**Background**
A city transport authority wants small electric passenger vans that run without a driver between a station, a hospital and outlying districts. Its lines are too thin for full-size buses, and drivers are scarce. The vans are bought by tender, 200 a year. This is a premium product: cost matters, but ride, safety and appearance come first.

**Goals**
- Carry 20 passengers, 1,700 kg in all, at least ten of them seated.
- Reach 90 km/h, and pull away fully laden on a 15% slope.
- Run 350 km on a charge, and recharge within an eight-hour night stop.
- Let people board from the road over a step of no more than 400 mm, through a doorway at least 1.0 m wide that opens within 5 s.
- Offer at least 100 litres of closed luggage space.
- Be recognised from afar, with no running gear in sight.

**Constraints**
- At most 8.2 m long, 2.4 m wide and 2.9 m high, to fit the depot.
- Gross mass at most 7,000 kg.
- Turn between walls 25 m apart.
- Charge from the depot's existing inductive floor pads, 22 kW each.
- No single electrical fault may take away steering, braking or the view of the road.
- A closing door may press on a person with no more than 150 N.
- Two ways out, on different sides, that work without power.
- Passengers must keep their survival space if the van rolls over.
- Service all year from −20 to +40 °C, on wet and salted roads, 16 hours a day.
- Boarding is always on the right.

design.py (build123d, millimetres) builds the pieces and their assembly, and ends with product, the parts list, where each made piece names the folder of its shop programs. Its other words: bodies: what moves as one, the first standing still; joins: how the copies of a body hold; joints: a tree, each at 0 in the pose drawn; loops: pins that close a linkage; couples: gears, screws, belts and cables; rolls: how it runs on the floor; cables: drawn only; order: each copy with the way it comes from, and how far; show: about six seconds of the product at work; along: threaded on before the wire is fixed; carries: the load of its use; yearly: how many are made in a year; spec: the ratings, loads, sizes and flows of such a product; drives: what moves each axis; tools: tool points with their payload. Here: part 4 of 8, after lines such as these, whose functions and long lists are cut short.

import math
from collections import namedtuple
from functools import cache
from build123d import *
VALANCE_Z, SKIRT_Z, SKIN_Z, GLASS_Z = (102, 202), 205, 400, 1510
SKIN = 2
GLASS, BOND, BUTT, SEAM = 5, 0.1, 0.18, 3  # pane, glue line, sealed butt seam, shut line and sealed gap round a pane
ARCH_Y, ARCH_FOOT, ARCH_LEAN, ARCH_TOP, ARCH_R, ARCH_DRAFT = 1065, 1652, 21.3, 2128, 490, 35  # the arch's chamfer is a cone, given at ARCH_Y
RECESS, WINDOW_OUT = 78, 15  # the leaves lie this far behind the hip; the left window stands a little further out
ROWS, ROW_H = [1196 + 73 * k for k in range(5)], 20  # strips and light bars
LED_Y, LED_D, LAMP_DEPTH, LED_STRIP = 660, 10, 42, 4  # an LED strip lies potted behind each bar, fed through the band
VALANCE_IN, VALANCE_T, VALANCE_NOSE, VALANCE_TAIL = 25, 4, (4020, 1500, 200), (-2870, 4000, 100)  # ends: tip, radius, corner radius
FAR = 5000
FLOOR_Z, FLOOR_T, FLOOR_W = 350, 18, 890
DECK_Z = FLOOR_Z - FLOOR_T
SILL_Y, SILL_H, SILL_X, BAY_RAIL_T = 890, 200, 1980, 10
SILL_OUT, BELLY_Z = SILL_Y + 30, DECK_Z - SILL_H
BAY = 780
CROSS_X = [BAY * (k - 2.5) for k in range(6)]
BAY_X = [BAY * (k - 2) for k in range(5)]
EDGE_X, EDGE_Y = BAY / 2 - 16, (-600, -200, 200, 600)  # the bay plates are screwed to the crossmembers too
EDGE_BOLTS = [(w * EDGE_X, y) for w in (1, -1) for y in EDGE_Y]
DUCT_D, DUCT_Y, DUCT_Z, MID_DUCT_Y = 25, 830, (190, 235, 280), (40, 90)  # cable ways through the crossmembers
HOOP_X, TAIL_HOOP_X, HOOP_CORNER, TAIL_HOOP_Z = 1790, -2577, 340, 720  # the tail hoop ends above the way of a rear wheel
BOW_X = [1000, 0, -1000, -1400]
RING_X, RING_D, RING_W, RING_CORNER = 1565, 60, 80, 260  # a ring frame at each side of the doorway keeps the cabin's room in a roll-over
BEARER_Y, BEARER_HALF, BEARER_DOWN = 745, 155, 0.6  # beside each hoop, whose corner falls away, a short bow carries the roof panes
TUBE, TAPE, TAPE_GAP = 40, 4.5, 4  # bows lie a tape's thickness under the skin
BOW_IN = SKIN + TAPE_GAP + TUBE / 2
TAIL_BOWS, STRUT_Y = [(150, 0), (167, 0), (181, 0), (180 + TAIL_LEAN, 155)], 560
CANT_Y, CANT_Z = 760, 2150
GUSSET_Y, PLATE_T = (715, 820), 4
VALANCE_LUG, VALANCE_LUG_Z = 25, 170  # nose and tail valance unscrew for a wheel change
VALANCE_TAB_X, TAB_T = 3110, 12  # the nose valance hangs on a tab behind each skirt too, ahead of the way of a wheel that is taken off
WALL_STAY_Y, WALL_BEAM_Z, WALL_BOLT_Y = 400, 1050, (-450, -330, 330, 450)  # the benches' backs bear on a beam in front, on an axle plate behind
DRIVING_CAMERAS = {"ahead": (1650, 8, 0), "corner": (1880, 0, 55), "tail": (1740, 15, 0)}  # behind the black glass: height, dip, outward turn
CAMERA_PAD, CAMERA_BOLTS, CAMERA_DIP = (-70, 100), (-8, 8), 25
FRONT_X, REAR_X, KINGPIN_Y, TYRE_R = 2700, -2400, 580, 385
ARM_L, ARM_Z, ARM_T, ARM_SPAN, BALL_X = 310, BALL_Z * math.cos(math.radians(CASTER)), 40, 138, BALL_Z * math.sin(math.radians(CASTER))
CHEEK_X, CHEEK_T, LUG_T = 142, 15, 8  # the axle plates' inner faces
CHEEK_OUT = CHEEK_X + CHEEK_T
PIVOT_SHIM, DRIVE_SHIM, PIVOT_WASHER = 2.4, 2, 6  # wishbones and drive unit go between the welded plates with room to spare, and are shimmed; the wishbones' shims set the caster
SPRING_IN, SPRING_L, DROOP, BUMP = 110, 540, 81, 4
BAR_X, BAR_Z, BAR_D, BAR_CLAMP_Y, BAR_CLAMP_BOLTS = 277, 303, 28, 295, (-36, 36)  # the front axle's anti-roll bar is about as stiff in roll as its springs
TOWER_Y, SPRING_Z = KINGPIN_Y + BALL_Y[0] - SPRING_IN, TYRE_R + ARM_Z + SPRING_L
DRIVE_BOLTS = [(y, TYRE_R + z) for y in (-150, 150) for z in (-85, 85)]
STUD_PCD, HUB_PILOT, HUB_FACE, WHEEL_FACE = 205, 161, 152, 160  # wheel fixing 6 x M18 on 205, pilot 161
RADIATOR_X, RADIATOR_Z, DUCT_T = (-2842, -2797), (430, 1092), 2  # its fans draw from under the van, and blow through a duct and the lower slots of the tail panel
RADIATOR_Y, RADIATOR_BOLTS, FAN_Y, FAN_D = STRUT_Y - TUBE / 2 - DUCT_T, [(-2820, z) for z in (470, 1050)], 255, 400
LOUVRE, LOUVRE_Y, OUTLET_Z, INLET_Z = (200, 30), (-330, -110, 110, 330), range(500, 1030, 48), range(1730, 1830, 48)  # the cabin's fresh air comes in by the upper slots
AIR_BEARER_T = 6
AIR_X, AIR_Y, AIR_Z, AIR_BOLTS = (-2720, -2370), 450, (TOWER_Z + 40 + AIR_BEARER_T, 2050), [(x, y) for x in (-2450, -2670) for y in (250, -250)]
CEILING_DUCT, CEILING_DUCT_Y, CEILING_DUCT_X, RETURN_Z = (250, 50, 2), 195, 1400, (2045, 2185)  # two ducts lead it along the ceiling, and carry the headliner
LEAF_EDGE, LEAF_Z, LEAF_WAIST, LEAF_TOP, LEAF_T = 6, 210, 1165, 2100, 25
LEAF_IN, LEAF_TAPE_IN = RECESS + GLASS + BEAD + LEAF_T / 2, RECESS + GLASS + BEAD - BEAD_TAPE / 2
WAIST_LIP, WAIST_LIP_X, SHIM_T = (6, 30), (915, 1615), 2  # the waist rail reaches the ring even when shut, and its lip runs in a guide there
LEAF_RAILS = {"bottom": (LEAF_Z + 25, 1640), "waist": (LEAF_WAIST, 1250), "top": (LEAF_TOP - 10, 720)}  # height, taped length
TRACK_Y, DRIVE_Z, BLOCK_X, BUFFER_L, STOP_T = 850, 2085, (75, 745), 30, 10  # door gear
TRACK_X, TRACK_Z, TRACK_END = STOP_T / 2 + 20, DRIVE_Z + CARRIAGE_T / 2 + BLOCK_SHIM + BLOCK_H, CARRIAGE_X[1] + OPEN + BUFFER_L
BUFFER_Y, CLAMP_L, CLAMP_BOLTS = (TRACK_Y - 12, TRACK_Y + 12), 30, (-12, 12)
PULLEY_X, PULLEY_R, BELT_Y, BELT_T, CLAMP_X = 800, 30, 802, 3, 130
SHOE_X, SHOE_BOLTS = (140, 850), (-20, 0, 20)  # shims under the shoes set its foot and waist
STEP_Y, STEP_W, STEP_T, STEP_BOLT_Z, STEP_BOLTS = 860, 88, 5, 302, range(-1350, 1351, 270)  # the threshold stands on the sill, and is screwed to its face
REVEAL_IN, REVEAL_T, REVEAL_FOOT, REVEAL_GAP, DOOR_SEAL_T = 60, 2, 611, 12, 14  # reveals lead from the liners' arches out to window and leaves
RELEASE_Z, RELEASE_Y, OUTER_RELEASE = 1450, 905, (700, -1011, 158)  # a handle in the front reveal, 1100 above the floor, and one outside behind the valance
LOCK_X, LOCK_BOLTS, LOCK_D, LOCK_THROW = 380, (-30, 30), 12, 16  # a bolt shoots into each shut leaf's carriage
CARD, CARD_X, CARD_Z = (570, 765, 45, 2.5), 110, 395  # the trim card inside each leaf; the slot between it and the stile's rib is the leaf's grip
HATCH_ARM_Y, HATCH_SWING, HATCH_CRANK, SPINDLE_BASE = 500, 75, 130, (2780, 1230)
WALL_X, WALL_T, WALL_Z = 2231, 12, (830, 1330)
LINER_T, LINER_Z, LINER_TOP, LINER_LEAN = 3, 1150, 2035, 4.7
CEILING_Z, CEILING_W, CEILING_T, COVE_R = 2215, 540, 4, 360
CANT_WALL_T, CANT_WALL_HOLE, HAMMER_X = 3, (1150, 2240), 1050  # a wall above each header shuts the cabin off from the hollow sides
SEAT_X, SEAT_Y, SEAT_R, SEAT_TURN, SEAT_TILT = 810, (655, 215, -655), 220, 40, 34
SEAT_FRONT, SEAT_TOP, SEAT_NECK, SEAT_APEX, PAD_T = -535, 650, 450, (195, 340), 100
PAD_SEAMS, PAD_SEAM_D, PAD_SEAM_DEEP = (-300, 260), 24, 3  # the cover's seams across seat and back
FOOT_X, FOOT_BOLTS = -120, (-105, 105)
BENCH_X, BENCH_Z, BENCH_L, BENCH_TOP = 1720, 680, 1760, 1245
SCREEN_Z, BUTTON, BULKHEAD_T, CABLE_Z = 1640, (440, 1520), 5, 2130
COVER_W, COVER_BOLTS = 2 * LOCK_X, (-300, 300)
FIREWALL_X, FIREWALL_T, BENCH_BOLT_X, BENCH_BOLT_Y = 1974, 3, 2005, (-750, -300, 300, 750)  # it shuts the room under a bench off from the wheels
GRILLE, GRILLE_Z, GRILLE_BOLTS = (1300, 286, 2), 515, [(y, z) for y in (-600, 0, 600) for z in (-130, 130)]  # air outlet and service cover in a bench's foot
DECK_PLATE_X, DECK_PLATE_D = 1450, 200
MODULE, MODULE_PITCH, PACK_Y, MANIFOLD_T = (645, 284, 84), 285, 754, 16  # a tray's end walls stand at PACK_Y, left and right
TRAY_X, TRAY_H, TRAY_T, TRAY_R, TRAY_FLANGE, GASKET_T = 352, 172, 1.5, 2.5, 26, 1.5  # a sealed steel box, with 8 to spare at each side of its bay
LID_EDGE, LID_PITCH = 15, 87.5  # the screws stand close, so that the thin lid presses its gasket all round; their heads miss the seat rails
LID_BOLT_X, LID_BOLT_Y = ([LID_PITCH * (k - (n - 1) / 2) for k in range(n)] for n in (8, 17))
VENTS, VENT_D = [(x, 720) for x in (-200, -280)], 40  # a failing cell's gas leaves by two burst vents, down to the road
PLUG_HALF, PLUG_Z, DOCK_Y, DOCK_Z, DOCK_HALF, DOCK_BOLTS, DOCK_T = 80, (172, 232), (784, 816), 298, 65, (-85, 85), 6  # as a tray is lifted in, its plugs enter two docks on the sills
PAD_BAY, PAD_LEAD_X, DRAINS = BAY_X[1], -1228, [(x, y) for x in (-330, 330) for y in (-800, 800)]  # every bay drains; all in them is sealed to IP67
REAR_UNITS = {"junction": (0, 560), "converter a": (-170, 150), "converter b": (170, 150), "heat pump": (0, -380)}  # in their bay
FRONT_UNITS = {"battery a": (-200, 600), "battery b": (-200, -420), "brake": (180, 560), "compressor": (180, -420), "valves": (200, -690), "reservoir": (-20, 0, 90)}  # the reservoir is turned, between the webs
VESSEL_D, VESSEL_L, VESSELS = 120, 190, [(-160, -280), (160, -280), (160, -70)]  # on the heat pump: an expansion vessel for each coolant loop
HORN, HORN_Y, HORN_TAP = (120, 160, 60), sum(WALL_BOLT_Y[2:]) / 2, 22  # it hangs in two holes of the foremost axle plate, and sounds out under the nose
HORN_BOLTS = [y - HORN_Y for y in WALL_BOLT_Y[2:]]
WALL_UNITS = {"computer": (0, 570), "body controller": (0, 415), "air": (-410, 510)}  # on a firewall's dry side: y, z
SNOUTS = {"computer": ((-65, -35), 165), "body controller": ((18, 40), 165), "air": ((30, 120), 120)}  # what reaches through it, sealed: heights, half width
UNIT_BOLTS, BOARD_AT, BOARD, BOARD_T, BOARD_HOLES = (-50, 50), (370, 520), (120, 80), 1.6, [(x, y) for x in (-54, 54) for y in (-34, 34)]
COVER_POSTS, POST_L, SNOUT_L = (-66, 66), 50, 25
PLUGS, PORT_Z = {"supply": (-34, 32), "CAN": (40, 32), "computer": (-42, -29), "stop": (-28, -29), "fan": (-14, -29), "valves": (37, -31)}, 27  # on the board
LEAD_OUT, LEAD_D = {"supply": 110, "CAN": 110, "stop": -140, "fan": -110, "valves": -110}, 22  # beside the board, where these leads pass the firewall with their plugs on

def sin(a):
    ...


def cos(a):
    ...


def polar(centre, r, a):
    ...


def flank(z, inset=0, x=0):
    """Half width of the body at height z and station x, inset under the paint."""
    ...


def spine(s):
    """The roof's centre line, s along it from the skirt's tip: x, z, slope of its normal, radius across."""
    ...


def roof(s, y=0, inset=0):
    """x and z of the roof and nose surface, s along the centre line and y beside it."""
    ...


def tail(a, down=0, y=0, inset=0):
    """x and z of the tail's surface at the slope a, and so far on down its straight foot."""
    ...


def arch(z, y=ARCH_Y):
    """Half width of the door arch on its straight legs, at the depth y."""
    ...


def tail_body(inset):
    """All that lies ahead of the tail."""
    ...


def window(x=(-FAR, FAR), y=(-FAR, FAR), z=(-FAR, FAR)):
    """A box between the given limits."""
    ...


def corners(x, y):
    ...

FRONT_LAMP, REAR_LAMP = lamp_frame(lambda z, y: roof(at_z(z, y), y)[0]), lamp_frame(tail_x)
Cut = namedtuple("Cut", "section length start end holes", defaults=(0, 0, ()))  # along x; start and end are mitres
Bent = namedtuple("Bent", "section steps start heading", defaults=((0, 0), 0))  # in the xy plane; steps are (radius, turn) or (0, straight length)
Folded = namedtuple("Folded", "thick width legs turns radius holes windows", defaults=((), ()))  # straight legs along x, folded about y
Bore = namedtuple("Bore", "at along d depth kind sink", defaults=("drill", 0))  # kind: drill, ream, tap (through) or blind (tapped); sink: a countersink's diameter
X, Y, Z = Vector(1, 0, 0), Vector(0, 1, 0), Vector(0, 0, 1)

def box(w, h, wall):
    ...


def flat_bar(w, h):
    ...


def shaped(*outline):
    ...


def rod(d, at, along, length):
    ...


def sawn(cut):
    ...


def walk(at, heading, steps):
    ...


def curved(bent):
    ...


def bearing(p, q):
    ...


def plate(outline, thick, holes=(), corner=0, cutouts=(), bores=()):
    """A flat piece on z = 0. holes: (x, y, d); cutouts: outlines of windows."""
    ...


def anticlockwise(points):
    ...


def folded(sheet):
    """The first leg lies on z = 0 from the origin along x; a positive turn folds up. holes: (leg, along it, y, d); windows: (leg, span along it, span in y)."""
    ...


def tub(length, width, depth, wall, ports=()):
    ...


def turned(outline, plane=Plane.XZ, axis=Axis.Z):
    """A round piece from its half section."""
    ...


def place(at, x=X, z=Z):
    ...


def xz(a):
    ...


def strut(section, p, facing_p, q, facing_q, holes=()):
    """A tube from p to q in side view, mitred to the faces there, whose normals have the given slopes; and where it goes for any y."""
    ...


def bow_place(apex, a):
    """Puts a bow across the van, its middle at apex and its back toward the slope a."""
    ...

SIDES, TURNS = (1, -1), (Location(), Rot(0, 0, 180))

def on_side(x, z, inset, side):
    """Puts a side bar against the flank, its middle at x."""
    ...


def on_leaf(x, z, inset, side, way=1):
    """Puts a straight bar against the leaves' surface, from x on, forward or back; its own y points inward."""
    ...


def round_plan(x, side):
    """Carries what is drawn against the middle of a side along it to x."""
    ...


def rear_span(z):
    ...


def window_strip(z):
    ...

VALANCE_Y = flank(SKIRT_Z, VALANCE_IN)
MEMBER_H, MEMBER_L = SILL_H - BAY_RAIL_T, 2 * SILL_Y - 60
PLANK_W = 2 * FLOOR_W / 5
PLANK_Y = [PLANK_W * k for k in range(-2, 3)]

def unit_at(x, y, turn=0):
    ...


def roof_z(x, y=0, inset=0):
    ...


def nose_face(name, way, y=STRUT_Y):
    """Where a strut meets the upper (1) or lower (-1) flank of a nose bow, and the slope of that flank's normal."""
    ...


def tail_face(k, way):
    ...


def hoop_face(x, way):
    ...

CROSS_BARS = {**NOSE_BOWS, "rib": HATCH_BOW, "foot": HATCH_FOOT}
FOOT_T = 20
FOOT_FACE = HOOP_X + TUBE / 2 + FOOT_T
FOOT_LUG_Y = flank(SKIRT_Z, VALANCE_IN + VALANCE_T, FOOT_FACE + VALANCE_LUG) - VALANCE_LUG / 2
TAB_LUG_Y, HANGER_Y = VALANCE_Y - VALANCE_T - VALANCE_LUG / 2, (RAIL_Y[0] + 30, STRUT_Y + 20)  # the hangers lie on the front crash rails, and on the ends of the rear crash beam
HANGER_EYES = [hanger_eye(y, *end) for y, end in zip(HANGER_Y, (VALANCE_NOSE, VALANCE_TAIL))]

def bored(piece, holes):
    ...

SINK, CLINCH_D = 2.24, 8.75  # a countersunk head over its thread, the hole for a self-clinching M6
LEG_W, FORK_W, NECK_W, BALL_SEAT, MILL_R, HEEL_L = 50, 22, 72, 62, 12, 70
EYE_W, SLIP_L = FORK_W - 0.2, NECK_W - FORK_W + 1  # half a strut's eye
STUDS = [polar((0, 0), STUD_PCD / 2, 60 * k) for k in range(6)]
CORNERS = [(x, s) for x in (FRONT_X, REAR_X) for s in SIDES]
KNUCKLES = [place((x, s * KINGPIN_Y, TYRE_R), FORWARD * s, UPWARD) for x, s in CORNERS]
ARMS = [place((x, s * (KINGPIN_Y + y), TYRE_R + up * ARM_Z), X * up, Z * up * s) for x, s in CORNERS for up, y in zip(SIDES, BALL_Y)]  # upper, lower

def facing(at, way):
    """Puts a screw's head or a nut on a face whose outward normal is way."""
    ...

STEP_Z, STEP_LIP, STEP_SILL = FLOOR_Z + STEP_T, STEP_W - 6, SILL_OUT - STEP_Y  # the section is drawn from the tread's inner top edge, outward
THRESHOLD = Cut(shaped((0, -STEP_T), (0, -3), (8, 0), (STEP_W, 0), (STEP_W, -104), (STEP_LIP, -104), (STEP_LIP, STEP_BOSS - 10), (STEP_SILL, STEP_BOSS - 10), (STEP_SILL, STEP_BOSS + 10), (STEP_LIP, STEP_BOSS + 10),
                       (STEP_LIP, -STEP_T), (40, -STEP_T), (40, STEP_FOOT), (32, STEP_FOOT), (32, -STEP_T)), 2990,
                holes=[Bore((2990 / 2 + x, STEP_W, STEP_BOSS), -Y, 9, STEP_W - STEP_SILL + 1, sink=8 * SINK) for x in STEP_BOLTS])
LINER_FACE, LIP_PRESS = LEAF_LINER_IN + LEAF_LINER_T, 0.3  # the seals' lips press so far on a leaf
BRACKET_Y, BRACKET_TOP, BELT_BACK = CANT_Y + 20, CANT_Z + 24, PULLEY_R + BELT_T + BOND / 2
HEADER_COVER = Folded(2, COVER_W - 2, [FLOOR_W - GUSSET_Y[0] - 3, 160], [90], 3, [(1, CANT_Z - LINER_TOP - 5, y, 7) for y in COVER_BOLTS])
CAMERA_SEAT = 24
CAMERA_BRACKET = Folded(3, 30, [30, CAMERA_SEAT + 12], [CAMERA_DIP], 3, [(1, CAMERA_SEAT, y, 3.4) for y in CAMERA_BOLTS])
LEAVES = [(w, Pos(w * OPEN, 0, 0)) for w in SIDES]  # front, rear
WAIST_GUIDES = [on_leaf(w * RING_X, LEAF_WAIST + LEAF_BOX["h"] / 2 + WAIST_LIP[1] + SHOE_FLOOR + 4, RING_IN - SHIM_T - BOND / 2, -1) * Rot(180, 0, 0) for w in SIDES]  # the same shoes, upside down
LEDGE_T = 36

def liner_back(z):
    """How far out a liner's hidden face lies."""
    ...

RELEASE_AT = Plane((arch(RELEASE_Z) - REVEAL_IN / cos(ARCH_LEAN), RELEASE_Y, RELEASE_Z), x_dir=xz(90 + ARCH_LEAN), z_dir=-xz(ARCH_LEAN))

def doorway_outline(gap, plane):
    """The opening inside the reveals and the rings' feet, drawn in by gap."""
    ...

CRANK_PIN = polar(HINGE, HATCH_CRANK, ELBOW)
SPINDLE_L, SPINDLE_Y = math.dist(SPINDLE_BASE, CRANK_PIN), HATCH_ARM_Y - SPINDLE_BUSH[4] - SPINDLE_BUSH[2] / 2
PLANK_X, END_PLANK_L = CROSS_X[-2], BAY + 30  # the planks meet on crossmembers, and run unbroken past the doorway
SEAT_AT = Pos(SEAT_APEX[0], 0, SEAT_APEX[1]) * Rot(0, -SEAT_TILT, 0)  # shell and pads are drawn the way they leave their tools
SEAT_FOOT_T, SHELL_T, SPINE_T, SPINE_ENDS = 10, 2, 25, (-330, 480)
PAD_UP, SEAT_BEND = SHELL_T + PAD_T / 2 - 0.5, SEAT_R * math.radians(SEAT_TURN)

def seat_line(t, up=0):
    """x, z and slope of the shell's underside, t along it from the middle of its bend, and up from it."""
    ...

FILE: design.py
@cache
def seat_channel(inset):
    """The shell's flared channel, filled, swept round the bend."""
    rim = polar((160, 58), 58 - inset, -20)
    with BuildSketch() as section:
        with BuildLine():
            Line((0, inset), (160, inset))
            ThreePointArc((160, inset), polar((160, 58), 58 - inset, -55), rim)
            Polyline(rim, polar(rim, 120, 70), (0, polar(rim, 120, 70)[1]))
            mirror(about=Plane.YZ)
        make_face()
    at = lambda t: Plane((seat_line(t)[0], 0, seat_line(t)[1]), x_dir=Y, z_dir=xz(seat_line(t)[2])) * section.sketch
    with BuildPart() as part:
        extrude(at(-SEAT_BEND), 560, dir=-xz(-SEAT_TURN))
        revolve(at(-SEAT_BEND), Axis((0, 0, SEAT_R), -Y), 2 * SEAT_TURN)
        extrude(at(SEAT_BEND), 660, dir=xz(SEAT_TURN))
    return part.part


def make_seat_shell():
    """It narrows toward its top."""
    ends = [(seat_line(SEAT_FRONT + 15)[0], 219), (seat_line(SEAT_TOP - 20)[0], 185)]
    with BuildPart() as part:
        add(seat_channel(0))
        add(seat_channel(SHELL_T), mode=Mode.SUBTRACT)
        with BuildSketch() as plan:
            Polygon(*anticlockwise([(x, s * y) for s in SIDES for x, y in ends[::s]]), align=None)
            fillet(plan.vertices(), 70)
        extrude(amount=900, both=True, mode=Mode.INTERSECT)
    return part.part


def pad_line(start, end):
    """The middle line of a pad, between the centres of its round ends."""
    return [seat_line(t, PAD_UP)[:2] for t in ([start + PAD_T / 2, -SEAT_BEND, 0, SEAT_BEND, end - PAD_T / 2] if start < 0 else [start + PAD_T / 2, end - PAD_T / 2])]


def pad_split(start, end):
    """Where a pad's mould parts."""
    return [seat_line(start + PAD_T / 2 + (end - start - PAD_T) * k / 20, PAD_UP)[:2] for k in range(21)]


def pad(start, end, width):
    line = pad_line(start, end)
    with BuildPart() as part:
        with BuildSketch(Plane.XZ):
            with BuildLine() as middle:
                Line(*line[:2])
                if len(line) > 2:
                    ThreePointArc(*line[1:4])
                    Line(*line[3:])
            make_face(middle.wire().offset_2d(PAD_T / 2).edges())
        extrude(amount=width / 2, both=True)
        fillet([e for e in part.edges() if (e @ 0).Y * (e @ 1).Y > 0], PAD_T / 2 - 8)
    return part.part


def make_seat_pad():
    with BuildPart() as part:
        add(pad(SEAT_FRONT, SEAT_NECK, 404))
        with BuildSketch(Plane.XZ):
            with Locations([seat_line(t, PAD_UP + (PAD_T + PAD_SEAM_D) / 2 - PAD_SEAM_DEEP)[:2] for t in PAD_SEAMS]):
                Circle(PAD_SEAM_D / 2)
        extrude(amount=SEAT_R, both=True, mode=Mode.SUBTRACT)
    return part.part


def make_head_pad():
    return pad(SEAT_NECK, SEAT_TOP, 360)


SPINE_DOWN = SPINE_T / 2 + BOND
SEAT_SPINE = Bent(box(SPINE_T, 60, 3), [(0, -SPINE_ENDS[0] - SEAT_BEND), (SEAT_R + SPINE_DOWN, 2 * SEAT_TURN), (0, SPINE_ENDS[1] - SEAT_BEND)], seat_line(SPINE_ENDS[0], -SPINE_DOWN)[:2], -SEAT_TURN)
SPINE_AT = SEAT_AT * Rot(90, 0, 0)
PEDESTAL_TOP = (SPINE_AT * Pos(*seat_line(-240, -SPINE_T - BOND)[:2])).position
PEDESTAL, PEDESTAL_AT = strut(box(120, 50, 4), (FOOT_X, SEAT_FOOT_T), 90, (PEDESTAL_TOP.X, PEDESTAL_TOP.Z), 90 + SEAT_TILT - SEAT_TURN)
BENCH_SLOPE, BENCH_T, BENCH_R = 50, 4, 6
BENCH_RUN = (WALL_X - BENCH_X - 375 - 2 * BENCH_R - BENCH_T) / cos(BENCH_SLOPE)
BENCH_BEND = BENCH_R + BENCH_T
GRILLE_UP = GRILLE_Z - FLOOR_Z - BENCH_BEND
BENCH_BASE = Folded(BENCH_T, BENCH_L + 10, [40, BENCH_Z - FLOOR_Z - 2 * BENCH_BEND, 375, BENCH_RUN, 50], [90, -90, BENCH_SLOPE, 90 - BENCH_SLOPE], BENCH_R,
                    [*[(1, GRILLE_UP + z, y, CLINCH_D) for y, z in GRILLE_BOLTS], *[(2, BENCH_BOLT_X - BENCH_X - BENCH_R, y, 7) for y in BENCH_BOLT_Y]],
                    [(1, (GRILLE_UP - GRILLE[1] / 2 + 28, GRILLE_UP + GRILLE[1] / 2 - 28), (28 - GRILLE[0] / 2, GRILLE[0] / 2 - 28))])
FIREWALL_FOOT, FIREWALL_UP = 42, FLOOR_Z + 2 * FIREWALL_T  # where its upright leg starts
FIREWALL_START = FIREWALL_X - FIREWALL_T - FIREWALL_FOOT
FIREWALL = Folded(FIREWALL_T, 2 * (FLOOR_W - LINER_T) - 1, [FIREWALL_FOOT, BENCH_Z - BENCH_T - FLOOR_Z - 4 * FIREWALL_T, 50], [90, -90], FIREWALL_T,
                  [*[(0, CROSS_X[-1] - FIREWALL_START, y, 9) for y in PLANK_Y], *[(2, BENCH_BOLT_X - FIREWALL_X - 2 * FIREWALL_T, y, CLINCH_D) for y in BENCH_BOLT_Y],
                   *[(1, z - FIREWALL_UP, y + dy, 9) for y, z in WALL_UNITS.values() for dy in UNIT_BOLTS],
                   *[(1, BOARD_AT[1] + x - FIREWALL_UP, BOARD_AT[0] + y, 4.2) for x, y in BOARD_HOLES + [(x, 0) for x in COVER_POSTS]],
                   *[(1, BOARD_AT[1] + PLUGS[name][0] - FIREWALL_UP, BOARD_AT[0] + y, LEAD_D) for name, y in LEAD_OUT.items()]],
                  [(1, (z + low - 1 - FIREWALL_UP, z + high + 1 - FIREWALL_UP), (y - half - 1, y + half + 1)) for (y, z), ((low, high), half) in zip(WALL_UNITS.values(), SNOUTS.values())])
BENCH_CUSHION = Cut(shaped((0, 20), (14, 0), (430, 0), (435, 95), (300, 100), (60, 112), (22, 102), (4, 78)), BENCH_L)
BENCH_BACK = Cut(shaped((-170, 15), (-150, 0), (-75, 0), (-8, 80), (0, 110), (0, 435), (-55, 435), (-82, 424), (-98, 395), (-116, 310), (-113, 304), (-119, 298), (-150, 150)), BENCH_L)  # the notch is its cover's seam
HEADREST_RAIL = Cut(box(70, 25, 2), BENCH_L - 100)
COVE = Folded(CEILING_T, 2 * CEILING_W, [WALL_X - CEILING_T - COVE_R - BOW_X[0] - 50, CEILING_Z - CEILING_T - COVE_R - BENCH_TOP - 30], [-90], COVE_R,
              [(1, CEILING_Z - CEILING_T - COVE_R - z, y, d) for y, z, d in ((*BUTTON, 22.3), (0, SCREEN_Z, 30))])
DUCT_TOP, CEILING_DUCT_L = CEILING_Z + CEILING_DUCT[1], CEILING_DUCT_X + WALL_X + BULKHEAD_T
FRONT_HANGER, REAR_HANGER = (Folded(2, 500, [56, round(roof_z(x, 250, 14) - DUCT_TOP) - 4], [90], 2) for x in (BOW_X[0], BOW_X[2]))
AIR_DUCT = Cut(box(*CEILING_DUCT), CEILING_DUCT_L, holes=[Bore((CEILING_DUCT_L - x, CEILING_DUCT[0] / 2, 0), -Y, 25, 4) for x in range(200, 2501, 100)])  # it blows toward the headliner's edge, and out of its front end
LEDGE_Y = (FLOOR_W - 20, 981)  # it reaches the window rail
LEDGE = Cut(flat_bar(LEDGE_T, LEDGE_Y[1] - LEDGE_Y[0]), 2 * round(arch(LINER_Z + LEDGE_T / 2) - REVEAL_IN / cos(ARCH_LEAN) - 1.5), ARCH_LEAN, -ARCH_LEAN)
WALL_PAD = Cut(shaped((0, -45), (0, 45), (-9, 45), (-18, 36), (-18, -36), (-9, -45)), WALL_X - 200)
WHEEL_HOUSING = Folded(4, 370, [366, 80], [-90], 250)
HEADREST = (270, 90, 150)
END_WALL_HOLES = [Bore((y, WALL_BEAM_Z, WALL_T), -Z, 9, WALL_T + 1) for y in WALL_BOLT_Y]
END_PLANK_HOLES = [Bore((BAY, 0, FLOOR_T), -Z, 9, FLOOR_T + 1)]


def plank_holes(seat_y, ends=SIDES):
    return [Bore((w * (SEAT_X + FOOT_X + x), seat_y - round(seat_y / PLANK_W) * PLANK_W, FLOOR_T), -Z, 12, FLOOR_T + 1) for w in ends for x in FOOT_BOLTS]


def plank(bores=(), x=(0.5 - PLANK_X, PLANK_X - 0.5), holes=()):
    return plate(corners(x, (0.5 - PLANK_W / 2, PLANK_W / 2 - 0.5)), FLOOR_T, holes, bores=bores)


def make_plain_plank():
    return plank()


def make_outer_plank():
    return plank(plank_holes(SEAT_Y[0]))


def make_inner_plank():
    return plank(plank_holes(SEAT_Y[1]))


def make_door_plank():
    return plank(plank_holes(SEAT_Y[2], [1]))


def make_end_plank():
    return plank(END_PLANK_HOLES, (0.5, END_PLANK_L))


def make_service_plank():
    return plank(END_PLANK_HOLES, (0.5, END_PLANK_L), [(DECK_PLATE_X - PLANK_X, 0, DECK_PLATE_D + 1)])


def make_deck_plate():
    """Its ring and its lid are drawn as one"""
    r = DECK_PLATE_D / 2
    return turned([(0, 3), (r + 18, 3), (r + 24, 0), (r, 0), (r, -FLOOR_T + 2), (r - 8, -FLOOR_T + 2), (r - 8, -3), (0, -3)])


def make_bench_grille():
    length, height, thick = GRILLE
    slots = [corners((x - 65, x + 65), (z - 4, z + 4)) for x in range(-525, 526, 150) for z in range(-80, 81, 40)]
    return plate(corners((-length / 2, length / 2), (-height / 2, height / 2)), thick, [(y, z, 7) for y, z in GRILLE_BOLTS], 3, slots)


def make_seat_foot():
    return plate(corners((-130, 130), (-40, 40)), SEAT_FOOT_T, [(x, 0, 11) for x in FOOT_BOLTS], 25)


def make_end_wall():
    return plate(corners((LINER_T - FLOOR_W, FLOOR_W - LINER_T), WALL_Z), WALL_T, bores=END_WALL_HOLES)


def bulkhead(way, start, end):
    """Drawn in (y, z): it shuts the cabin above an end wall, notched for the struts that run from start to end"""
    x, half = way * (WALL_X + BULKHEAD_T), FLOOR_W - LINER_T
    top, notch = lambda y: (y, roof_z(x, y, 10)), start[1] + (end[1] - start[1]) * (x - start[0]) / (end[0] - start[0]) - 26
    with BuildPart() as part:
        with BuildSketch():
            with BuildLine():
                ThreePointArc(top(half), top(0), top(-half))
                Polyline(top(-half), (-half, WALL_Z[1]), (half, WALL_Z[1]), top(half))
            make_face()
            with Locations([(s * STRUT_Y, notch) for s in SIDES]):
                Rectangle(TUBE + 4, 200, align=(Align.CENTER, Align.MIN), mode=Mode.SUBTRACT)
            for y, z, d in ((*BUTTON, 50), (0, SCREEN_Z, 30), (0, CABLE_Z, 70)):
                with Locations((y, z)):
                    Circle(d / 2, mode=Mode.SUBTRACT)
            for s in SIDES * (way < 0):  # the ceiling ducts pass it, and under them the cabin's air goes back
                Polygon(*anticlockwise(corners([s * CEILING_DUCT_Y + w * (CEILING_DUCT[0] / 2 + 1) for w in SIDES], (CEILING_Z - 1, FAR))), align=None, mode=Mode.SUBTRACT)
                with Locations((s * CEILING_DUCT_Y, sum(RETURN_Z) / 2)):
                    RectangleRounded(CEILING_DUCT[0] - 10, RETURN_Z[1] - RETURN_Z[0], 20, mode=Mode.SUBTRACT)
        extrude(amount=BULKHEAD_T, dir=Z)
    return part.part


def make_front_bulkhead():
    return bulkhead(1, nose_face("brow", 1)[0], hoop_face(HOOP_X, 1)[0])


def make_rear_bulkhead():
    return bulkhead(-1, hoop_face(TAIL_HOOP_X, 1)[0], hoop_face(-HOOP_X, -1)[0])


def make_headrest():
    width, depth, height = HEADREST
    with BuildPart() as part:
        with BuildSketch():
            RectangleRounded(depth, width, 40)
        extrude(amount=height, taper=5)
        fillet(part.edges().group_by(Axis.Z)[-1], 22)
    return part.part


def liner(z, arched=True, end=WALL_X + WALL_T):
    """Drawn in (x, z); it stands a little inside the arch, and under the bench it leaves the way of a wheel free."""
    with BuildPart() as part:
        with BuildSketch():
            Polygon(*corners((0.5 if not arched else 800, end), z), align=None)
            Polygon(*corners((SILL_X + 10, FAR), (0, BENCH_Z - 10)), align=None, mode=Mode.SUBTRACT)
            if arched:
                add(doorway_outline(0, Plane.XY), mode=Mode.SUBTRACT)
        extrude(amount=LINER_T, dir=Z)
    return part.part


def make_upper_liner():
    """It leans in, inside the ring's leg."""
    return liner((LINER_Z, LINER_Z + (LINER_TOP - LINER_Z - LINER_T * sin(LINER_LEAN)) / cos(LINER_LEAN)), end=WALL_X)


def make_door_liner():
    return liner((FLOOR_Z, LINER_Z))


def make_wall_liner():
    return liner((FLOOR_Z, LINER_Z), False)


def make_headliner():
    return plate(corners((-BOW_X[0] - 49, BOW_X[0] + 49), (-CEILING_W, CEILING_W)), CEILING_T)


SHELF_X, CANT_WALL_Y = (2 * COVER_W + 1, WALL_X), GUSSET_Y[0] - CANT_WALL_T


def cant_wall(way):
    """Drawn in (x, z): it stands above the header covers and beyond them on a shelf, notched for bows, ring and hoop."""
    top, covers, shelf = lambda x: roof_z(way * x, GUSSET_Y[0], SKIN + SEAM), LINER_TOP + HEADER_COVER.legs[1] + 6, LINER_TOP + CANT_WALL_T
    notches = [(abs(x), TUBE, 46) for x in BOW_X if way * x >= 0] + [(RING_X, RING_W, 75), (HOOP_X, TUBE, 36), (HOOP_X + TUBE, TUBE, 46)]
    with BuildPart() as part:
        with BuildSketch():
            with BuildLine():
                Spline(*[(way * WALL_X * k / 8, top(WALL_X * k / 8)) for k in range(9)])
                Polyline([(way * x, z) for x, z in ((WALL_X, top(WALL_X)), (WALL_X, shelf), (SHELF_X[0], shelf), (SHELF_X[0], covers), (0, covers), (0, top(0)))])
            make_face()
            for x, wide, deep in notches:
                with Locations((way * x, top(x) - deep)):
                    Rectangle(wide + 4, 200, align=(Align.CENTER, Align.MIN), mode=Mode.SUBTRACT)
            if way > 0:
                with Locations(CANT_WALL_HOLE):
                    Circle(DUCT_D / 2, mode=Mode.SUBTRACT)
        extrude(amount=CANT_WALL_T, dir=Z)
    return part.part


def make_front_cant_wall():
    return cant_wall(1)


def make_rear_cant_wall():
    return cant_wall(-1)


def make_header_shelf():
    return plate(corners(SHELF_X, (CANT_WALL_Y, round(liner_back(LINER_TOP)))), CANT_WALL_T)


def make_air_duct():
    return sawn(AIR_DUCT)


def make_seat_spine():
    return curved(SEAT_SPINE)


def make_pedestal():
    return sawn(PEDESTAL)


def make_bench_cushion():
    return sawn(BENCH_CUSHION)


def make_bench_back():
    return sawn(BENCH_BACK)


def make_headrest_rail():
    return sawn(HEADREST_RAIL)


def make_ledge():
    return sawn(LEDGE)


def make_wall_pad():
    return sawn(WALL_PAD)


def make_wheel_housing():
    return folded(WHEEL_HOUSING)


def make_bench_base():
    return folded(BENCH_BASE)


def make_firewall():
    return folded(FIREWALL)


def make_cove():
    return folded(COVE)


def make_front_hanger():
    return folded(FRONT_HANGER)


def make_rear_hanger():
    return folded(REAR_HANGER)


# ==== Battery and electrics

TRAY_BEND, LID_Y = TRAY_R + TRAY_T, PACK_Y + TRAY_FLANGE
TRAY_SIDE = Folded(TRAY_T, 2 * PACK_Y, [TRAY_H - TRAY_BEND, TRAY_FLANGE - TRAY_BEND], [90], TRAY_R, [(1, LID_EDGE - TRAY_BEND, y, CLINCH_D) for y in LID_BOLT_Y])  # its flange turns in
TRAY_END = TRAY_SIDE._replace(width=2 * TRAY_X, holes=[(1, LID_EDGE - TRAY_BEND, x, CLINCH_D) for x in LID_BOLT_X],
                              windows=[(0, (PLUG_Z[0] - BELLY_Z - 0.5, PLUG_Z[1] - BELLY_Z + 0.5), (-PLUG_HALF - 0.5, PLUG_HALF + 0.5))])  # its flange turns out; a plug is sealed into its window
LID_BOLTS = [(w * (TRAY_X - LID_EDGE), y) for w in SIDES for y in LID_BOLT_Y] + [(x, s * (PACK_Y + LID_EDGE)) for s in SIDES for x in LID_BOLT_X]
DOCK_HOLES = [Bore((x, sum(DOCK_Y) / 2, DOCK_T), -Z, 6, DOCK_T + 1, "tap") for x in DOCK_BOLTS]
BOARD_COVER, NOTCH_W = (170, 130, 48.7, 1.8), 12
BOARD_PORTS = [Bore((x, 0, BOARD_COVER[2]), -Z, 3.5, 5) for x in COVER_POSTS]
BOARD_NOTCHES = [(PLUGS[first][0] - NOTCH_W / 2, PLUGS[last][0] + NOTCH_W / 2, math.copysign(1, PLUGS[first][1]))
                 for first, last in (("supply", "supply"), ("CAN", "CAN"), ("computer", "fan"), ("valves", "valves"))]  # open to the rim: the cover goes on over the plugged leads
NOTCH_Z = PORT_Z + NOTCH_W / 2
CHARGING_PAD = (2 * EDGE_X + 28, 600, 28)
MODULE_Y = [MANIFOLD_T - PACK_Y + MODULE[1] / 2 + MODULE_PITCH * k for k in range(5)]
MODULES, MODULES_END = [(b, y, BELLY_Z + MODULE[2] * layer) for b in BAY_X[1:4] for layer in (0, 1) for y in MODULE_Y], MODULE_Y[-1] + MODULE[1] / 2
PACK_SWITCH = (300, PACK_Y - MODULES_END - 2, 160)
TAPPED = [{"male": False, "d": 8, "pitch": 1.25, "from": [0, y, 0], "to": [0, y, 15]} for y in UNIT_BOLTS]


def unit(length, width, height, fins=0, drum=0, tapped=True):
    """A bought case on z = 0, screwed on from below. fins: how many cool it; drum: the diameter of a motor or tank on top."""
    with BuildPart() as part:
        with BuildSketch():
            RectangleRounded(length, width, 8)
        extrude(amount=height)
        for k in range(fins):
            add(window(((k + 0.5) * length / fins - length / 2 - 2, (k + 0.5) * length / fins - length / 2 + 2), (10 - width / 2, width / 2 - 10), (height, height + 15)))
        if drum:
            add(rod(drum, (0, 5 - width / 2, height + drum / 2 - 8), Y, width - 10))
        if tapped:
            add([rod(8, (0, y, 0), Z, 15) for y in UNIT_BOLTS], mode=Mode.SUBTRACT)
    return part.part


def wall_unit(name, *size, **more):
    """A case whose plugs, or whose air mouth, reach through a firewall."""
    heights, half = SNOUTS[name]
    with BuildPart() as part:
        add([unit(*size, **more), window(heights, (-half, half), (-SNOUT_L, 0))])
    return part.part


def sleeve(bore, length, hole=DUCT_D):
    return turned([(bore / 2, -length), (hole / 2 + 0.3, -length), (hole / 2 + 0.3, 0), (hole / 2 + 3.5, 0), (hole / 2 + 3.5, 2), (bore / 2, 2)])


def make_grommet():
    return sleeve(21, 62)


def make_pad_grommet():
    return sleeve(17, 6)


def make_wall_grommet():
    return sleeve(9, 5, LEAD_D)


def make_battery_module():
    return unit(*MODULE, tapped=False)


def tray_plug(side):
    """What reaches through a tray's end wall; it mates upward."""
    return window((-PLUG_HALF, PLUG_HALF), sorted((side * PACK_Y, side * DOCK_Y[1])), PLUG_Z)


def make_pack_switch():
    with BuildPart() as part:
        with Locations((0, PACK_Y - PACK_SWITCH[1] / 2, BELLY_Z)):
            add(unit(*PACK_SWITCH, tapped=False))
        add(tray_plug(1))
    return part.part


def make_coolant_plug():
    """Its flange is sealed on the wall's outside."""
    with BuildPart() as part:
        add([tray_plug(-1), window((-PLUG_HALF - 12, PLUG_HALF + 12), (-PACK_Y - TRAY_T - 5, -PACK_Y - TRAY_T), (PLUG_Z[0] - 12, PLUG_Z[1] + 12))])
    return part.part


def make_tray_dock():
    """Its insert floats 4 each way and is led in by two cones"""
    with BuildPart() as part:
        add([window((-DOCK_HALF, DOCK_HALF), DOCK_Y, (PLUG_Z[1], DOCK_Z)), window((DOCK_BOLTS[0] - 12, DOCK_BOLTS[1] + 12), DOCK_Y, (DOCK_Z - DOCK_T, DOCK_Z))])
        add([rod(6.6, (x, sum(DOCK_Y) / 2, DOCK_Z), -Z, DOCK_T) for x in DOCK_BOLTS], mode=Mode.SUBTRACT)
    return part.part


def make_dock_bracket():
    """It stands off a sill, above the cables."""
    return plate(corners((DOCK_BOLTS[0] - 15, DOCK_BOLTS[1] + 15), (DOCK_Y[0], MEMBER_L / 2)), DOCK_T, bores=DOCK_HOLES)


def make_burst_vent():
    """Its head lies under the plate, on z = 0."""
    r = VENT_D / 2
    return turned([(0, -8), (r + 5, -8), (r + 7, -6), (r + 7, 0), (r, 0), (r, 14), (r - 3, 14), (r - 3, -4), (0, -4)])


def make_tray_side():
    return folded(TRAY_SIDE)


def make_tray_end():
    return folded(TRAY_END)


def make_lid_gasket():
    inside = corners((TRAY_FLANGE - TRAY_X, TRAY_X - TRAY_FLANGE), (-PACK_Y, PACK_Y))
    return plate(corners((-TRAY_X, TRAY_X), (-LID_Y, LID_Y)), GASKET_T, [(x, y, 7) for x, y in LID_BOLTS], 6, [inside])


def make_coolant_manifold():
    """It lies along the modules' ends, between their layers, and plugs into all ten cooling plates; one feeds them, the other takes the return."""
    end, inner = MODULE[0] / 2, MANIFOLD_T - PACK_Y
    with BuildPart() as part:
        with BuildSketch():
            Polygon((40, -PACK_Y), (end + MANIFOLD_T, -PACK_Y), (end + MANIFOLD_T, MODULES_END), (end, MODULES_END), (end, inner), (40, inner), align=None)
        extrude(amount=40, both=True)
    return part.part


def make_battery_lid():
    """Steel: it is the fire barrier under the cabin's floor."""
    return plate(corners((-TRAY_X, TRAY_X), (-LID_Y, LID_Y)), TRAY_T, [(x, y, 7) for x, y in LID_BOLTS], 6)


def make_board_cover():
    with BuildPart() as part:
        add(tub(*BOARD_COVER, BOARD_PORTS))
        add([window((x0, x1), sorted((0, s * FAR)), (-1, NOTCH_Z)) for x0, x1, s in BOARD_NOTCHES], mode=Mode.SUBTRACT)
    return part.part


def make_junction_box():
    return unit(420, 380, 130)


def make_converter():
    return unit(260, 300, 80, fins=8)


def make_heat_pump():
    height = 60
    with BuildPart() as part:
        add(unit(520, 600, height, drum=130))
        add([rod(VESSEL_D, (x, y, height + VESSEL_D / 2 - 8), Y, VESSEL_L) for x, y in VESSELS])
    return part.part


def make_backup_battery():
    return unit(180, 280, 150)


def make_brake_unit():
    return unit(170, 260, 70, drum=100)


def make_compressor():
    return unit(150, 300, 40, drum=110)


def make_valve_block():
    return unit(90, 180, 60)


def make_reservoir():
    return unit(100, 640, 22, drum=170)


def make_horn():
    return bored(unit(*HORN, tapped=False), [Bore((0, y, 0), Z, 8, HORN_TAP) for y in HORN_BOLTS])


def make_computer():
    return wall_unit("computer", 190, 380, 45, fins=7)


def make_body_controller():
    return wall_unit("body controller", 100, 360, 45)


def make_air_unit():
    """Its hood seals on the tail panel round the upper slots. Each of its two trunks feeds a ceiling duct, and takes the cabin's air back under it."""
    half = CEILING_DUCT[0] / 2 + 5
    with BuildPart() as part:
        add(window((-FAR, AIR_X[0]), (-AIR_Y, AIR_Y), (INLET_Z[0] - 35, INLET_Z[-1] + 35)))
        add(tail_body(SKIN + 1), mode=Mode.INTERSECT)
        add(window(AIR_X, (-AIR_Y, AIR_Y), AIR_Z))
        add([window((AIR_X[1] - 130, -WALL_X - BULKHEAD_T - BOND), (s * CEILING_DUCT_Y - half, s * CEILING_DUCT_Y + half), (RETURN_Z[0] - 15, DUCT_TOP + 2)) for s in SIDES])
        add([rod(8, (x, y, AIR_Z[0]), Z, 15) for x, y in AIR_BOLTS], mode=Mode.SUBTRACT)
    return part.part


def make_air_vent():
    return wall_unit("air", 260, 280, 20)


def make_screen():
    return unit(400, 700, 22, tapped=False)


def make_charging_pad():
    """Its terminal box reaches back under the rear bay, so that its lead never lies open to the road."""
    (length, width, height), lead = CHARGING_PAD, PAD_LEAD_X - PAD_BAY
    outline = [(x, s * y) for s in SIDES for x, y in [(length / 2, width / 2), (-length / 2, width / 2), (-length / 2, 50), (lead - 35, 50)][::s]]
    return plate(outline, height, [(x, y, 9) for x, y in EDGE_BOLTS if abs(y) < width / 2], 8, bores=[Bore((lead, 0, 0), Z, 30, 4)])


def make_radiator():
    """It stands across the tail, with the fans' shroud on its front."""
    face = RADIATOR_X[1] + 20
    with BuildPart() as part:
        add([window(RADIATOR_X, (-RADIATOR_Y, RADIATOR_Y), RADIATOR_Z), window((RADIATOR_X[1], face), (20 - RADIATOR_Y, RADIATOR_Y - 20), RADIATOR_Z)])
        add([rod(FAN_D, (face, s * FAN_Y, sum(RADIATOR_Z) / 2), X, 50) for s in SIDES])
        add([rod(8, (x, s * RADIATOR_Y, z), Y * -s, 15) for s in SIDES for x, z in RADIATOR_BOLTS], mode=Mode.SUBTRACT)
    return part.part


def led_cluster(tips):
    """A driver with five sealed contacts, which reach through the band to the LED strips."""
    with BuildPart() as part:
        add(window((tips[0].X - 8, tips[-1].X + 8), (-8, 8), (-LAMP_DEPTH, -28)))
        add([rod(LED_D, (tip.X, 0, -30), Z, 29.4 + tip.Z) for tip in tips])
    return part.part


def make_front_lamp():
    return led_cluster(FRONT_LAMP[1])


def make_rear_lamp():
    return led_cluster(REAR_LAMP[1])


def make_camera():
    """It stands on z = 0 and looks along +x."""
    with BuildPart() as part:
        Box(22, 26, 26, align=(Align.CENTER, Align.CENTER, Align.MIN))
        add(rod(16, (10, 0, 15), X, 9))
        add([rod(3, (0, y, 0), Z, 6) for y in CAMERA_BOLTS], mode=Mode.SUBTRACT)
    return part.part


def make_stop_button():
    """For a 22 panel hole; the panel's face is on z = 0."""
    return turned([(0, -45), (10, -45), (10, -14), (11, -14), (11, 0), (15, 0), (15, 12), (20, 14), (20, 22), (12, 27), (0, 27)])


def make_controller_board():
    return plate(corners((-BOARD[0] / 2, BOARD[0] / 2), (-BOARD[1] / 2, BOARD[1] / 2)), BOARD_T, [(x, y, 3.2) for x, y in BOARD_HOLES])


# ==== Where the pieces go

HERE = [Location()]
AXLES = (FRONT_X, REAR_X)
WHEEL_STUDS = [k * facing((x, WHEEL_FACE + 12, z), Y) for k in KNUCKLES for x, z in STUDS]
SPRINGS = [Pos(x, s * TOWER_Y, TYRE_R + ARM_Z) for x, s in CORNERS]
SPRING_PINS = [(0, -NECK_W - PIVOT_WASHER, FORK_W + SLIP_L), (SPRING_L, -FORK_W - LUG_T, FORK_W + LUG_T + PIVOT_WASHER)]  # lower, upper: a bolt's height, and where its head and its nut bear
SPRING_BOLTS, SPRING_NUTS = ([[at * facing((pin[k], 0, pin[0]), way) for at in SPRINGS] for pin in SPRING_PINS] for k, way in ((1, -X), (2, X)))
TRAYS = [Pos(b, 0, 0) for b in BAY_X[1:4]]
VALANCE_AT = [place((tip - w * VALANCE_T / 2, 0, sum(VALANCE_Z) / 2), Y * w) for w, (tip, _, _) in zip(SIDES, (VALANCE_NOSE, VALANCE_TAIL))]
SIDE_VALANCES = [turn * place((0, VALANCE_Y - VALANCE_T / 2, sum(VALANCE_Z) / 2), -X) for turn in TURNS]
NOSE_BOW_AT = {name: bow_place(roof(s, 0, BOW_IN), spine(s)[2]) for name, (s, _) in CROSS_BARS.items()}
TAIL_BOW_AT = [bow_place(tail(a, down, 0, BOW_IN), a) for a, down in TAIL_BOWS]
WINDOW_AT = Pos(0, WINDOW_OUT, 0)
SHOES = [out * on_leaf(w * x, LEAF_RAILS["bottom"][0], LEAF_IN + LEAF_T / 2 + SHIM_T, -1) for w, out in LEAVES for x in SHOE_X] + WAIST_GUIDES

STEP_AT = place((THRESHOLD.length / 2, -STEP_Y, STEP_Z), -X)
RELEASES = [place(*[(v.X, -v.Y, v.Z) for v in (RELEASE_AT.origin, RELEASE_AT.x_dir, RELEASE_AT.z_dir)]), Pos(OUTER_RELEASE)]  # inside, outside
BLOCKS = [out * Pos(w * x, -TRACK_Y, TRACK_Z) for w, out in LEAVES for x in BLOCK_X]
TRACKS = [place((w * TRACK_X, -TRACK_Y, TRACK_Z), X * w) for w in SIDES]
CLAMPS = [out * place((w * (CLAMP_X + CLAMP_L / 2), -BELT_Y, DRIVE_Z), X * -w, Z * w) for w, out in LEAVES]  # one on each run of the belt
COVERS = [(COVER_W * k, s) for k in (1.5, 0.5, -0.5, -1.5) for s in SIDES]
BELT_COVERS = [(x, s) for x, s in COVERS if s < 0 and abs(x) < PULLEY_X]
HEADER_COVERS = [cover for cover in COVERS if cover not in BELT_COVERS]
COVER_FIXINGS = [(x + dx, s) for x, s in COVERS for dx in COVER_BOLTS]
VALANCE_TABS = [round_plan(VALANCE_TAB_X, s) for s in SIDES]
VALANCE_FIXINGS = [[(Vector(w * FOOT_FACE, s * FOOT_LUG_Y, VALANCE_LUG_Z), X * w, FOOT_T) for s in SIDES] for w in SIDES]  # nose, tail: where a block meets its foot or tab, which way it points, and how thick that is
VALANCE_FIXINGS[0] += [((at * Pos(TAB_T, s * TAB_LUG_Y, VALANCE_LUG_Z)).position, at.x_axis.direction, TAB_T) for s, at in zip(SIDES, VALANCE_TABS)]
HANGER_FIXINGS = [[(Vector(eye, s * (y + PLATE_T), VALANCE_LUG_Z), Y * s, PLATE_T) for s in SIDES] for eye, y in zip(HANGER_EYES, HANGER_Y)]
HANGER_BLOCKS = [[place(at + (way - X * w) * VALANCE_LUG / 2, X * w, way.cross(X * w)) for at, way, _ in fixings] for w, fixings in zip(SIDES, HANGER_FIXINGS)]
VALANCE_BOLTS = [*VALANCE_FIXINGS[0], *VALANCE_FIXINGS[1], *HANGER_FIXINGS[0], *HANGER_FIXINGS[1]]
PAD_BOLTS = [(x, y) for x, y in EDGE_BOLTS if abs(y) < CHARGING_PAD[1] / 2]  # in its bay these hold the charging pad too
BAR_AT = Pos(FRONT_X + BAR_X, 0, BAR_Z)
LOCKS = [place((w * LOCK_X, -CANT_Y, DRIVE_Z), X, -Y) for w in SIDES]
HOOPS_X = (HOOP_X, -HOOP_X, TAIL_HOOP_X)
MOTOR_AT = place((PULLEY_X, -BRACKET_Y, DRIVE_Z), X, -Y)
SPINDLES = [place((SPINDLE_BASE[0], s * SPINDLE_Y, SPINDLE_BASE[1]), xz(bearing(SPINDLE_BASE, CRANK_PIN)), -Y) for s in SIDES]
UNIT_AT = {name: Pos(b, 0, BELLY_Z) * unit_at(*at) for b, units in ((BAY_X[0], REAR_UNITS), (BAY_X[-1], FRONT_UNITS)) for name, at in units.items()}
WALL_UNIT_AT = {name: [turn * place((FIREWALL_X, y, z), Z, -X) for turn in TURNS] for name, (y, z) in {**WALL_UNITS, "board": BOARD_AT}.items()}  # front, rear
BOARDS = WALL_UNIT_AT["board"]
HORN_AT = place((FRONT_X + CHEEK_OUT, HORN_Y, WALL_BEAM_Z), Z, X)
GRILLES = [turn * place((BENCH_X - BENCH_T, 0, GRILLE_Z), -Y, -X) for turn in TURNS]
BUTTONS = [facing((w * (WALL_X - CEILING_T), w * BUTTON[0], BUTTON[1]), X * -w) for w in SIDES]
HEADER_CAMERA_Y, FLANK_CAMERA_X, CABIN_CAMERA_X, TUB_X, STAY_X, PAD_Z = 790, 720, 1000, 3425, 1250, 1000
LAMPS = [[place(*[(v.X, s * v.Y, v.Z) for v in (frame.origin, frame.x_dir, frame.z_dir)]) for s in SIDES] for frame, _ in (FRONT_LAMP, REAR_LAMP)]
FLIP = Rot(180, 0, 0)


def upper_bow(x, under=BOW_IN):
    return bow_place((x, roof_z(x, 0, under)), 90)


def quartered(plane, thick):
    """Puts a flat piece that is drawn for the front left at all four quarters; the mirrored ones are turned over."""
    turn = lambda v, w, s: Vector(w * v.X, s * v.Y, v.Z)
    return [place(turn(plane.origin + plane.z_dir * thick * (w != s), w, s), turn(plane.x_dir, w, s), turn(plane.z_dir, w, s) * w * s) for w in SIDES for s in SIDES]


def flanks(at, y):
    """One on the left and one on the right."""
    return [at(s * y) for s in SIDES]


def on_both_leaves(x, z, inset):
    return [out * on_leaf(w * x, z, inset, -1, w) for w, out in LEAVES]


def light_row(row):
    return [Pos(0, 0, ROWS[row] - ROW_H / 2), Pos(0, 0, ROWS[row] + ROW_H / 2) * FLIP][:2 if row else 1]


def rear_row(z):
    return [on_side(sum(rear_span(z)) / 2, z, -BOND, s) for s in SIDES]


def window_row(row):
    return [WINDOW_AT * on_leaf(-window_strip(ROWS[row]).length / 2, ROWS[row], RECESS - BOND, 1)]


def pins(points, y, way):
    """On the hatch's pins, left and right, facing outward (1) or inward (-1)."""
    return [facing((x, s * y, z), Y * s * way) for x, z in points for s in SIDES]


def end_plank(w, y):
    return place((w * PLANK_X, y, DECK_Z), X * w)


def bearer_at(x, s):
    """Under the roof pane on one side, square to it."""
    at = lambda y: Vector(x, s * y, roof_z(x, y, BOW_IN + BEARER_DOWN))
    return place(at(BEARER_Y), (at(BEARER_Y + BEARER_HALF) - at(BEARER_Y - BEARER_HALF)) * s, -X)


def card_at(w):
    """A card's rim spans the hollow of its leaf."""
    low, high = (Vector(w * (CARD_X + CARD[0] / 2), -flank(z, LINER_FACE + BOND), z) for z in (CARD_Z, CARD_Z + CARD[1]))
    return place((low + high) / 2, X, (high - low).cross(X))


def leaning(s):
    """Leans an upper liner in about its foot."""
    foot = Pos(0, s * (FLOOR_W - LINER_T), LINER_Z)
    return foot * Rot(s * LINER_LEAN, 0, 0) * foot.inverse()


def camera_mount(name, s):
    """Where a driving camera's arm lies on its strut, and where the camera stands on it."""
    (z, dip, turn), w = DRIVING_CAMERAS[name], -1 if name == "tail" else 1
    p, q = (tail_face(1, 1)[0], tail_face(0, -1)[0]) if w < 0 else (nose_face("lamp", 1)[0], nose_face("brow", -1)[0])
    root = place((p[0] + (q[0] - p[0]) * (z - p[1]) / (q[1] - p[1]), s * (STRUT_Y + TUBE / 2), z), X * w) * Rot(0, dip, 0)
    arm = root * Pos(0, 0, -PLATE_T) if s == w else root * FLIP
    return arm, root * Pos(CAMERA_PAD[0], s * w * CAMERA_PAD[1]) * Rot(0, 0, s * w * turn)


BEARERS = [bearer_at(x + math.copysign(TUBE, x), s) for x in HOOPS_X for s in SIDES]
CAMERA_ARMS, CAMERAS = map(list, zip(*[camera_mount(name, s) for name in DRIVING_CAMERAS for s in SIDES]))
# Under the header covers: two cameras watch the cabin, and two on each side cross their views of the kerb and the doorway
CAMERA_BRACKETS = [place((w * CABIN_CAMERA_X, w * HEADER_CAMERA_Y, LINER_TOP), Y * -w, -Z) for w in SIDES]
CAMERA_BRACKETS += [place((w * FLANK_CAMERA_X, s * HEADER_CAMERA_Y, LINER_TOP), (-w, s, 0), -Z) for s in SIDES for w in SIDES]
BRACKET_BEND = walk((0, 0), 0, [(0, CAMERA_BRACKET.legs[0]), (CAMERA_BRACKET.radius + CAMERA_BRACKET.thick, CAMERA_DIP)])[0]
CAMERAS += [at * Pos(BRACKET_BEND[0], 0, BRACKET_BEND[1]) * Rot(0, -CAMERA_DIP, 0) * Pos(CAMERA_SEAT, 0, CAMERA_BRACKET.thick) for at in CAMERA_BRACKETS]
CAMERA_SEATS = [PLATE_T] * len(CAMERA_ARMS) + [CAMERA_BRACKET.thick] * len(CAMERA_BRACKETS)

# A standard part that serves in several places is listed under the name of its first use
PIVOT_BOLTS_AT = {"Pivot bolt": [at * facing((w * (CHEEK_OUT + PIVOT_WASHER), -ARM_L, 0), X * w) for at in ARMS for w in SIDES],
                  "Drive bolt": [facing((REAR_X + w * CHEEK_OUT, y, z), X * w) for w in SIDES for y, z in DRIVE_BOLTS]}
VALANCE_BOLTS_AT = {"Valance bolt": [facing(at - way * thick, -way) for at, way, thick in VALANCE_BOLTS],
                    "Firewall bolt": [turn * Pos(CROSS_X[-1], y, FLOOR_Z + FIREWALL_T) for turn in TURNS for y in PLANK_Y],
                    "Horn bolt": [HORN_AT * facing((0, y, -CHEEK_T), -Z) for y in HORN_BOLTS]}
UNIT_SCREWS_AT = {"Unit screw": [at * facing((0, y, -PLATE_T), -Z) for at in UNIT_AT.values() for y in UNIT_BOLTS],
                  "Computer screw": [WALL_UNIT_AT[name][k] * facing((0, y, -FIREWALL_T), -Z) for k in (0, 1) for name in WALL_UNITS for y in UNIT_BOLTS],
                  "Radiator screw": [facing((x, s * (RADIATOR_Y + DUCT_T), z), Y * s) for x, z in RADIATOR_BOLTS for s in SIDES],
                  "Air screw": [facing((x, y, AIR_Z[0] - AIR_BEARER_T), -Z) for x, y in AIR_BOLTS]}
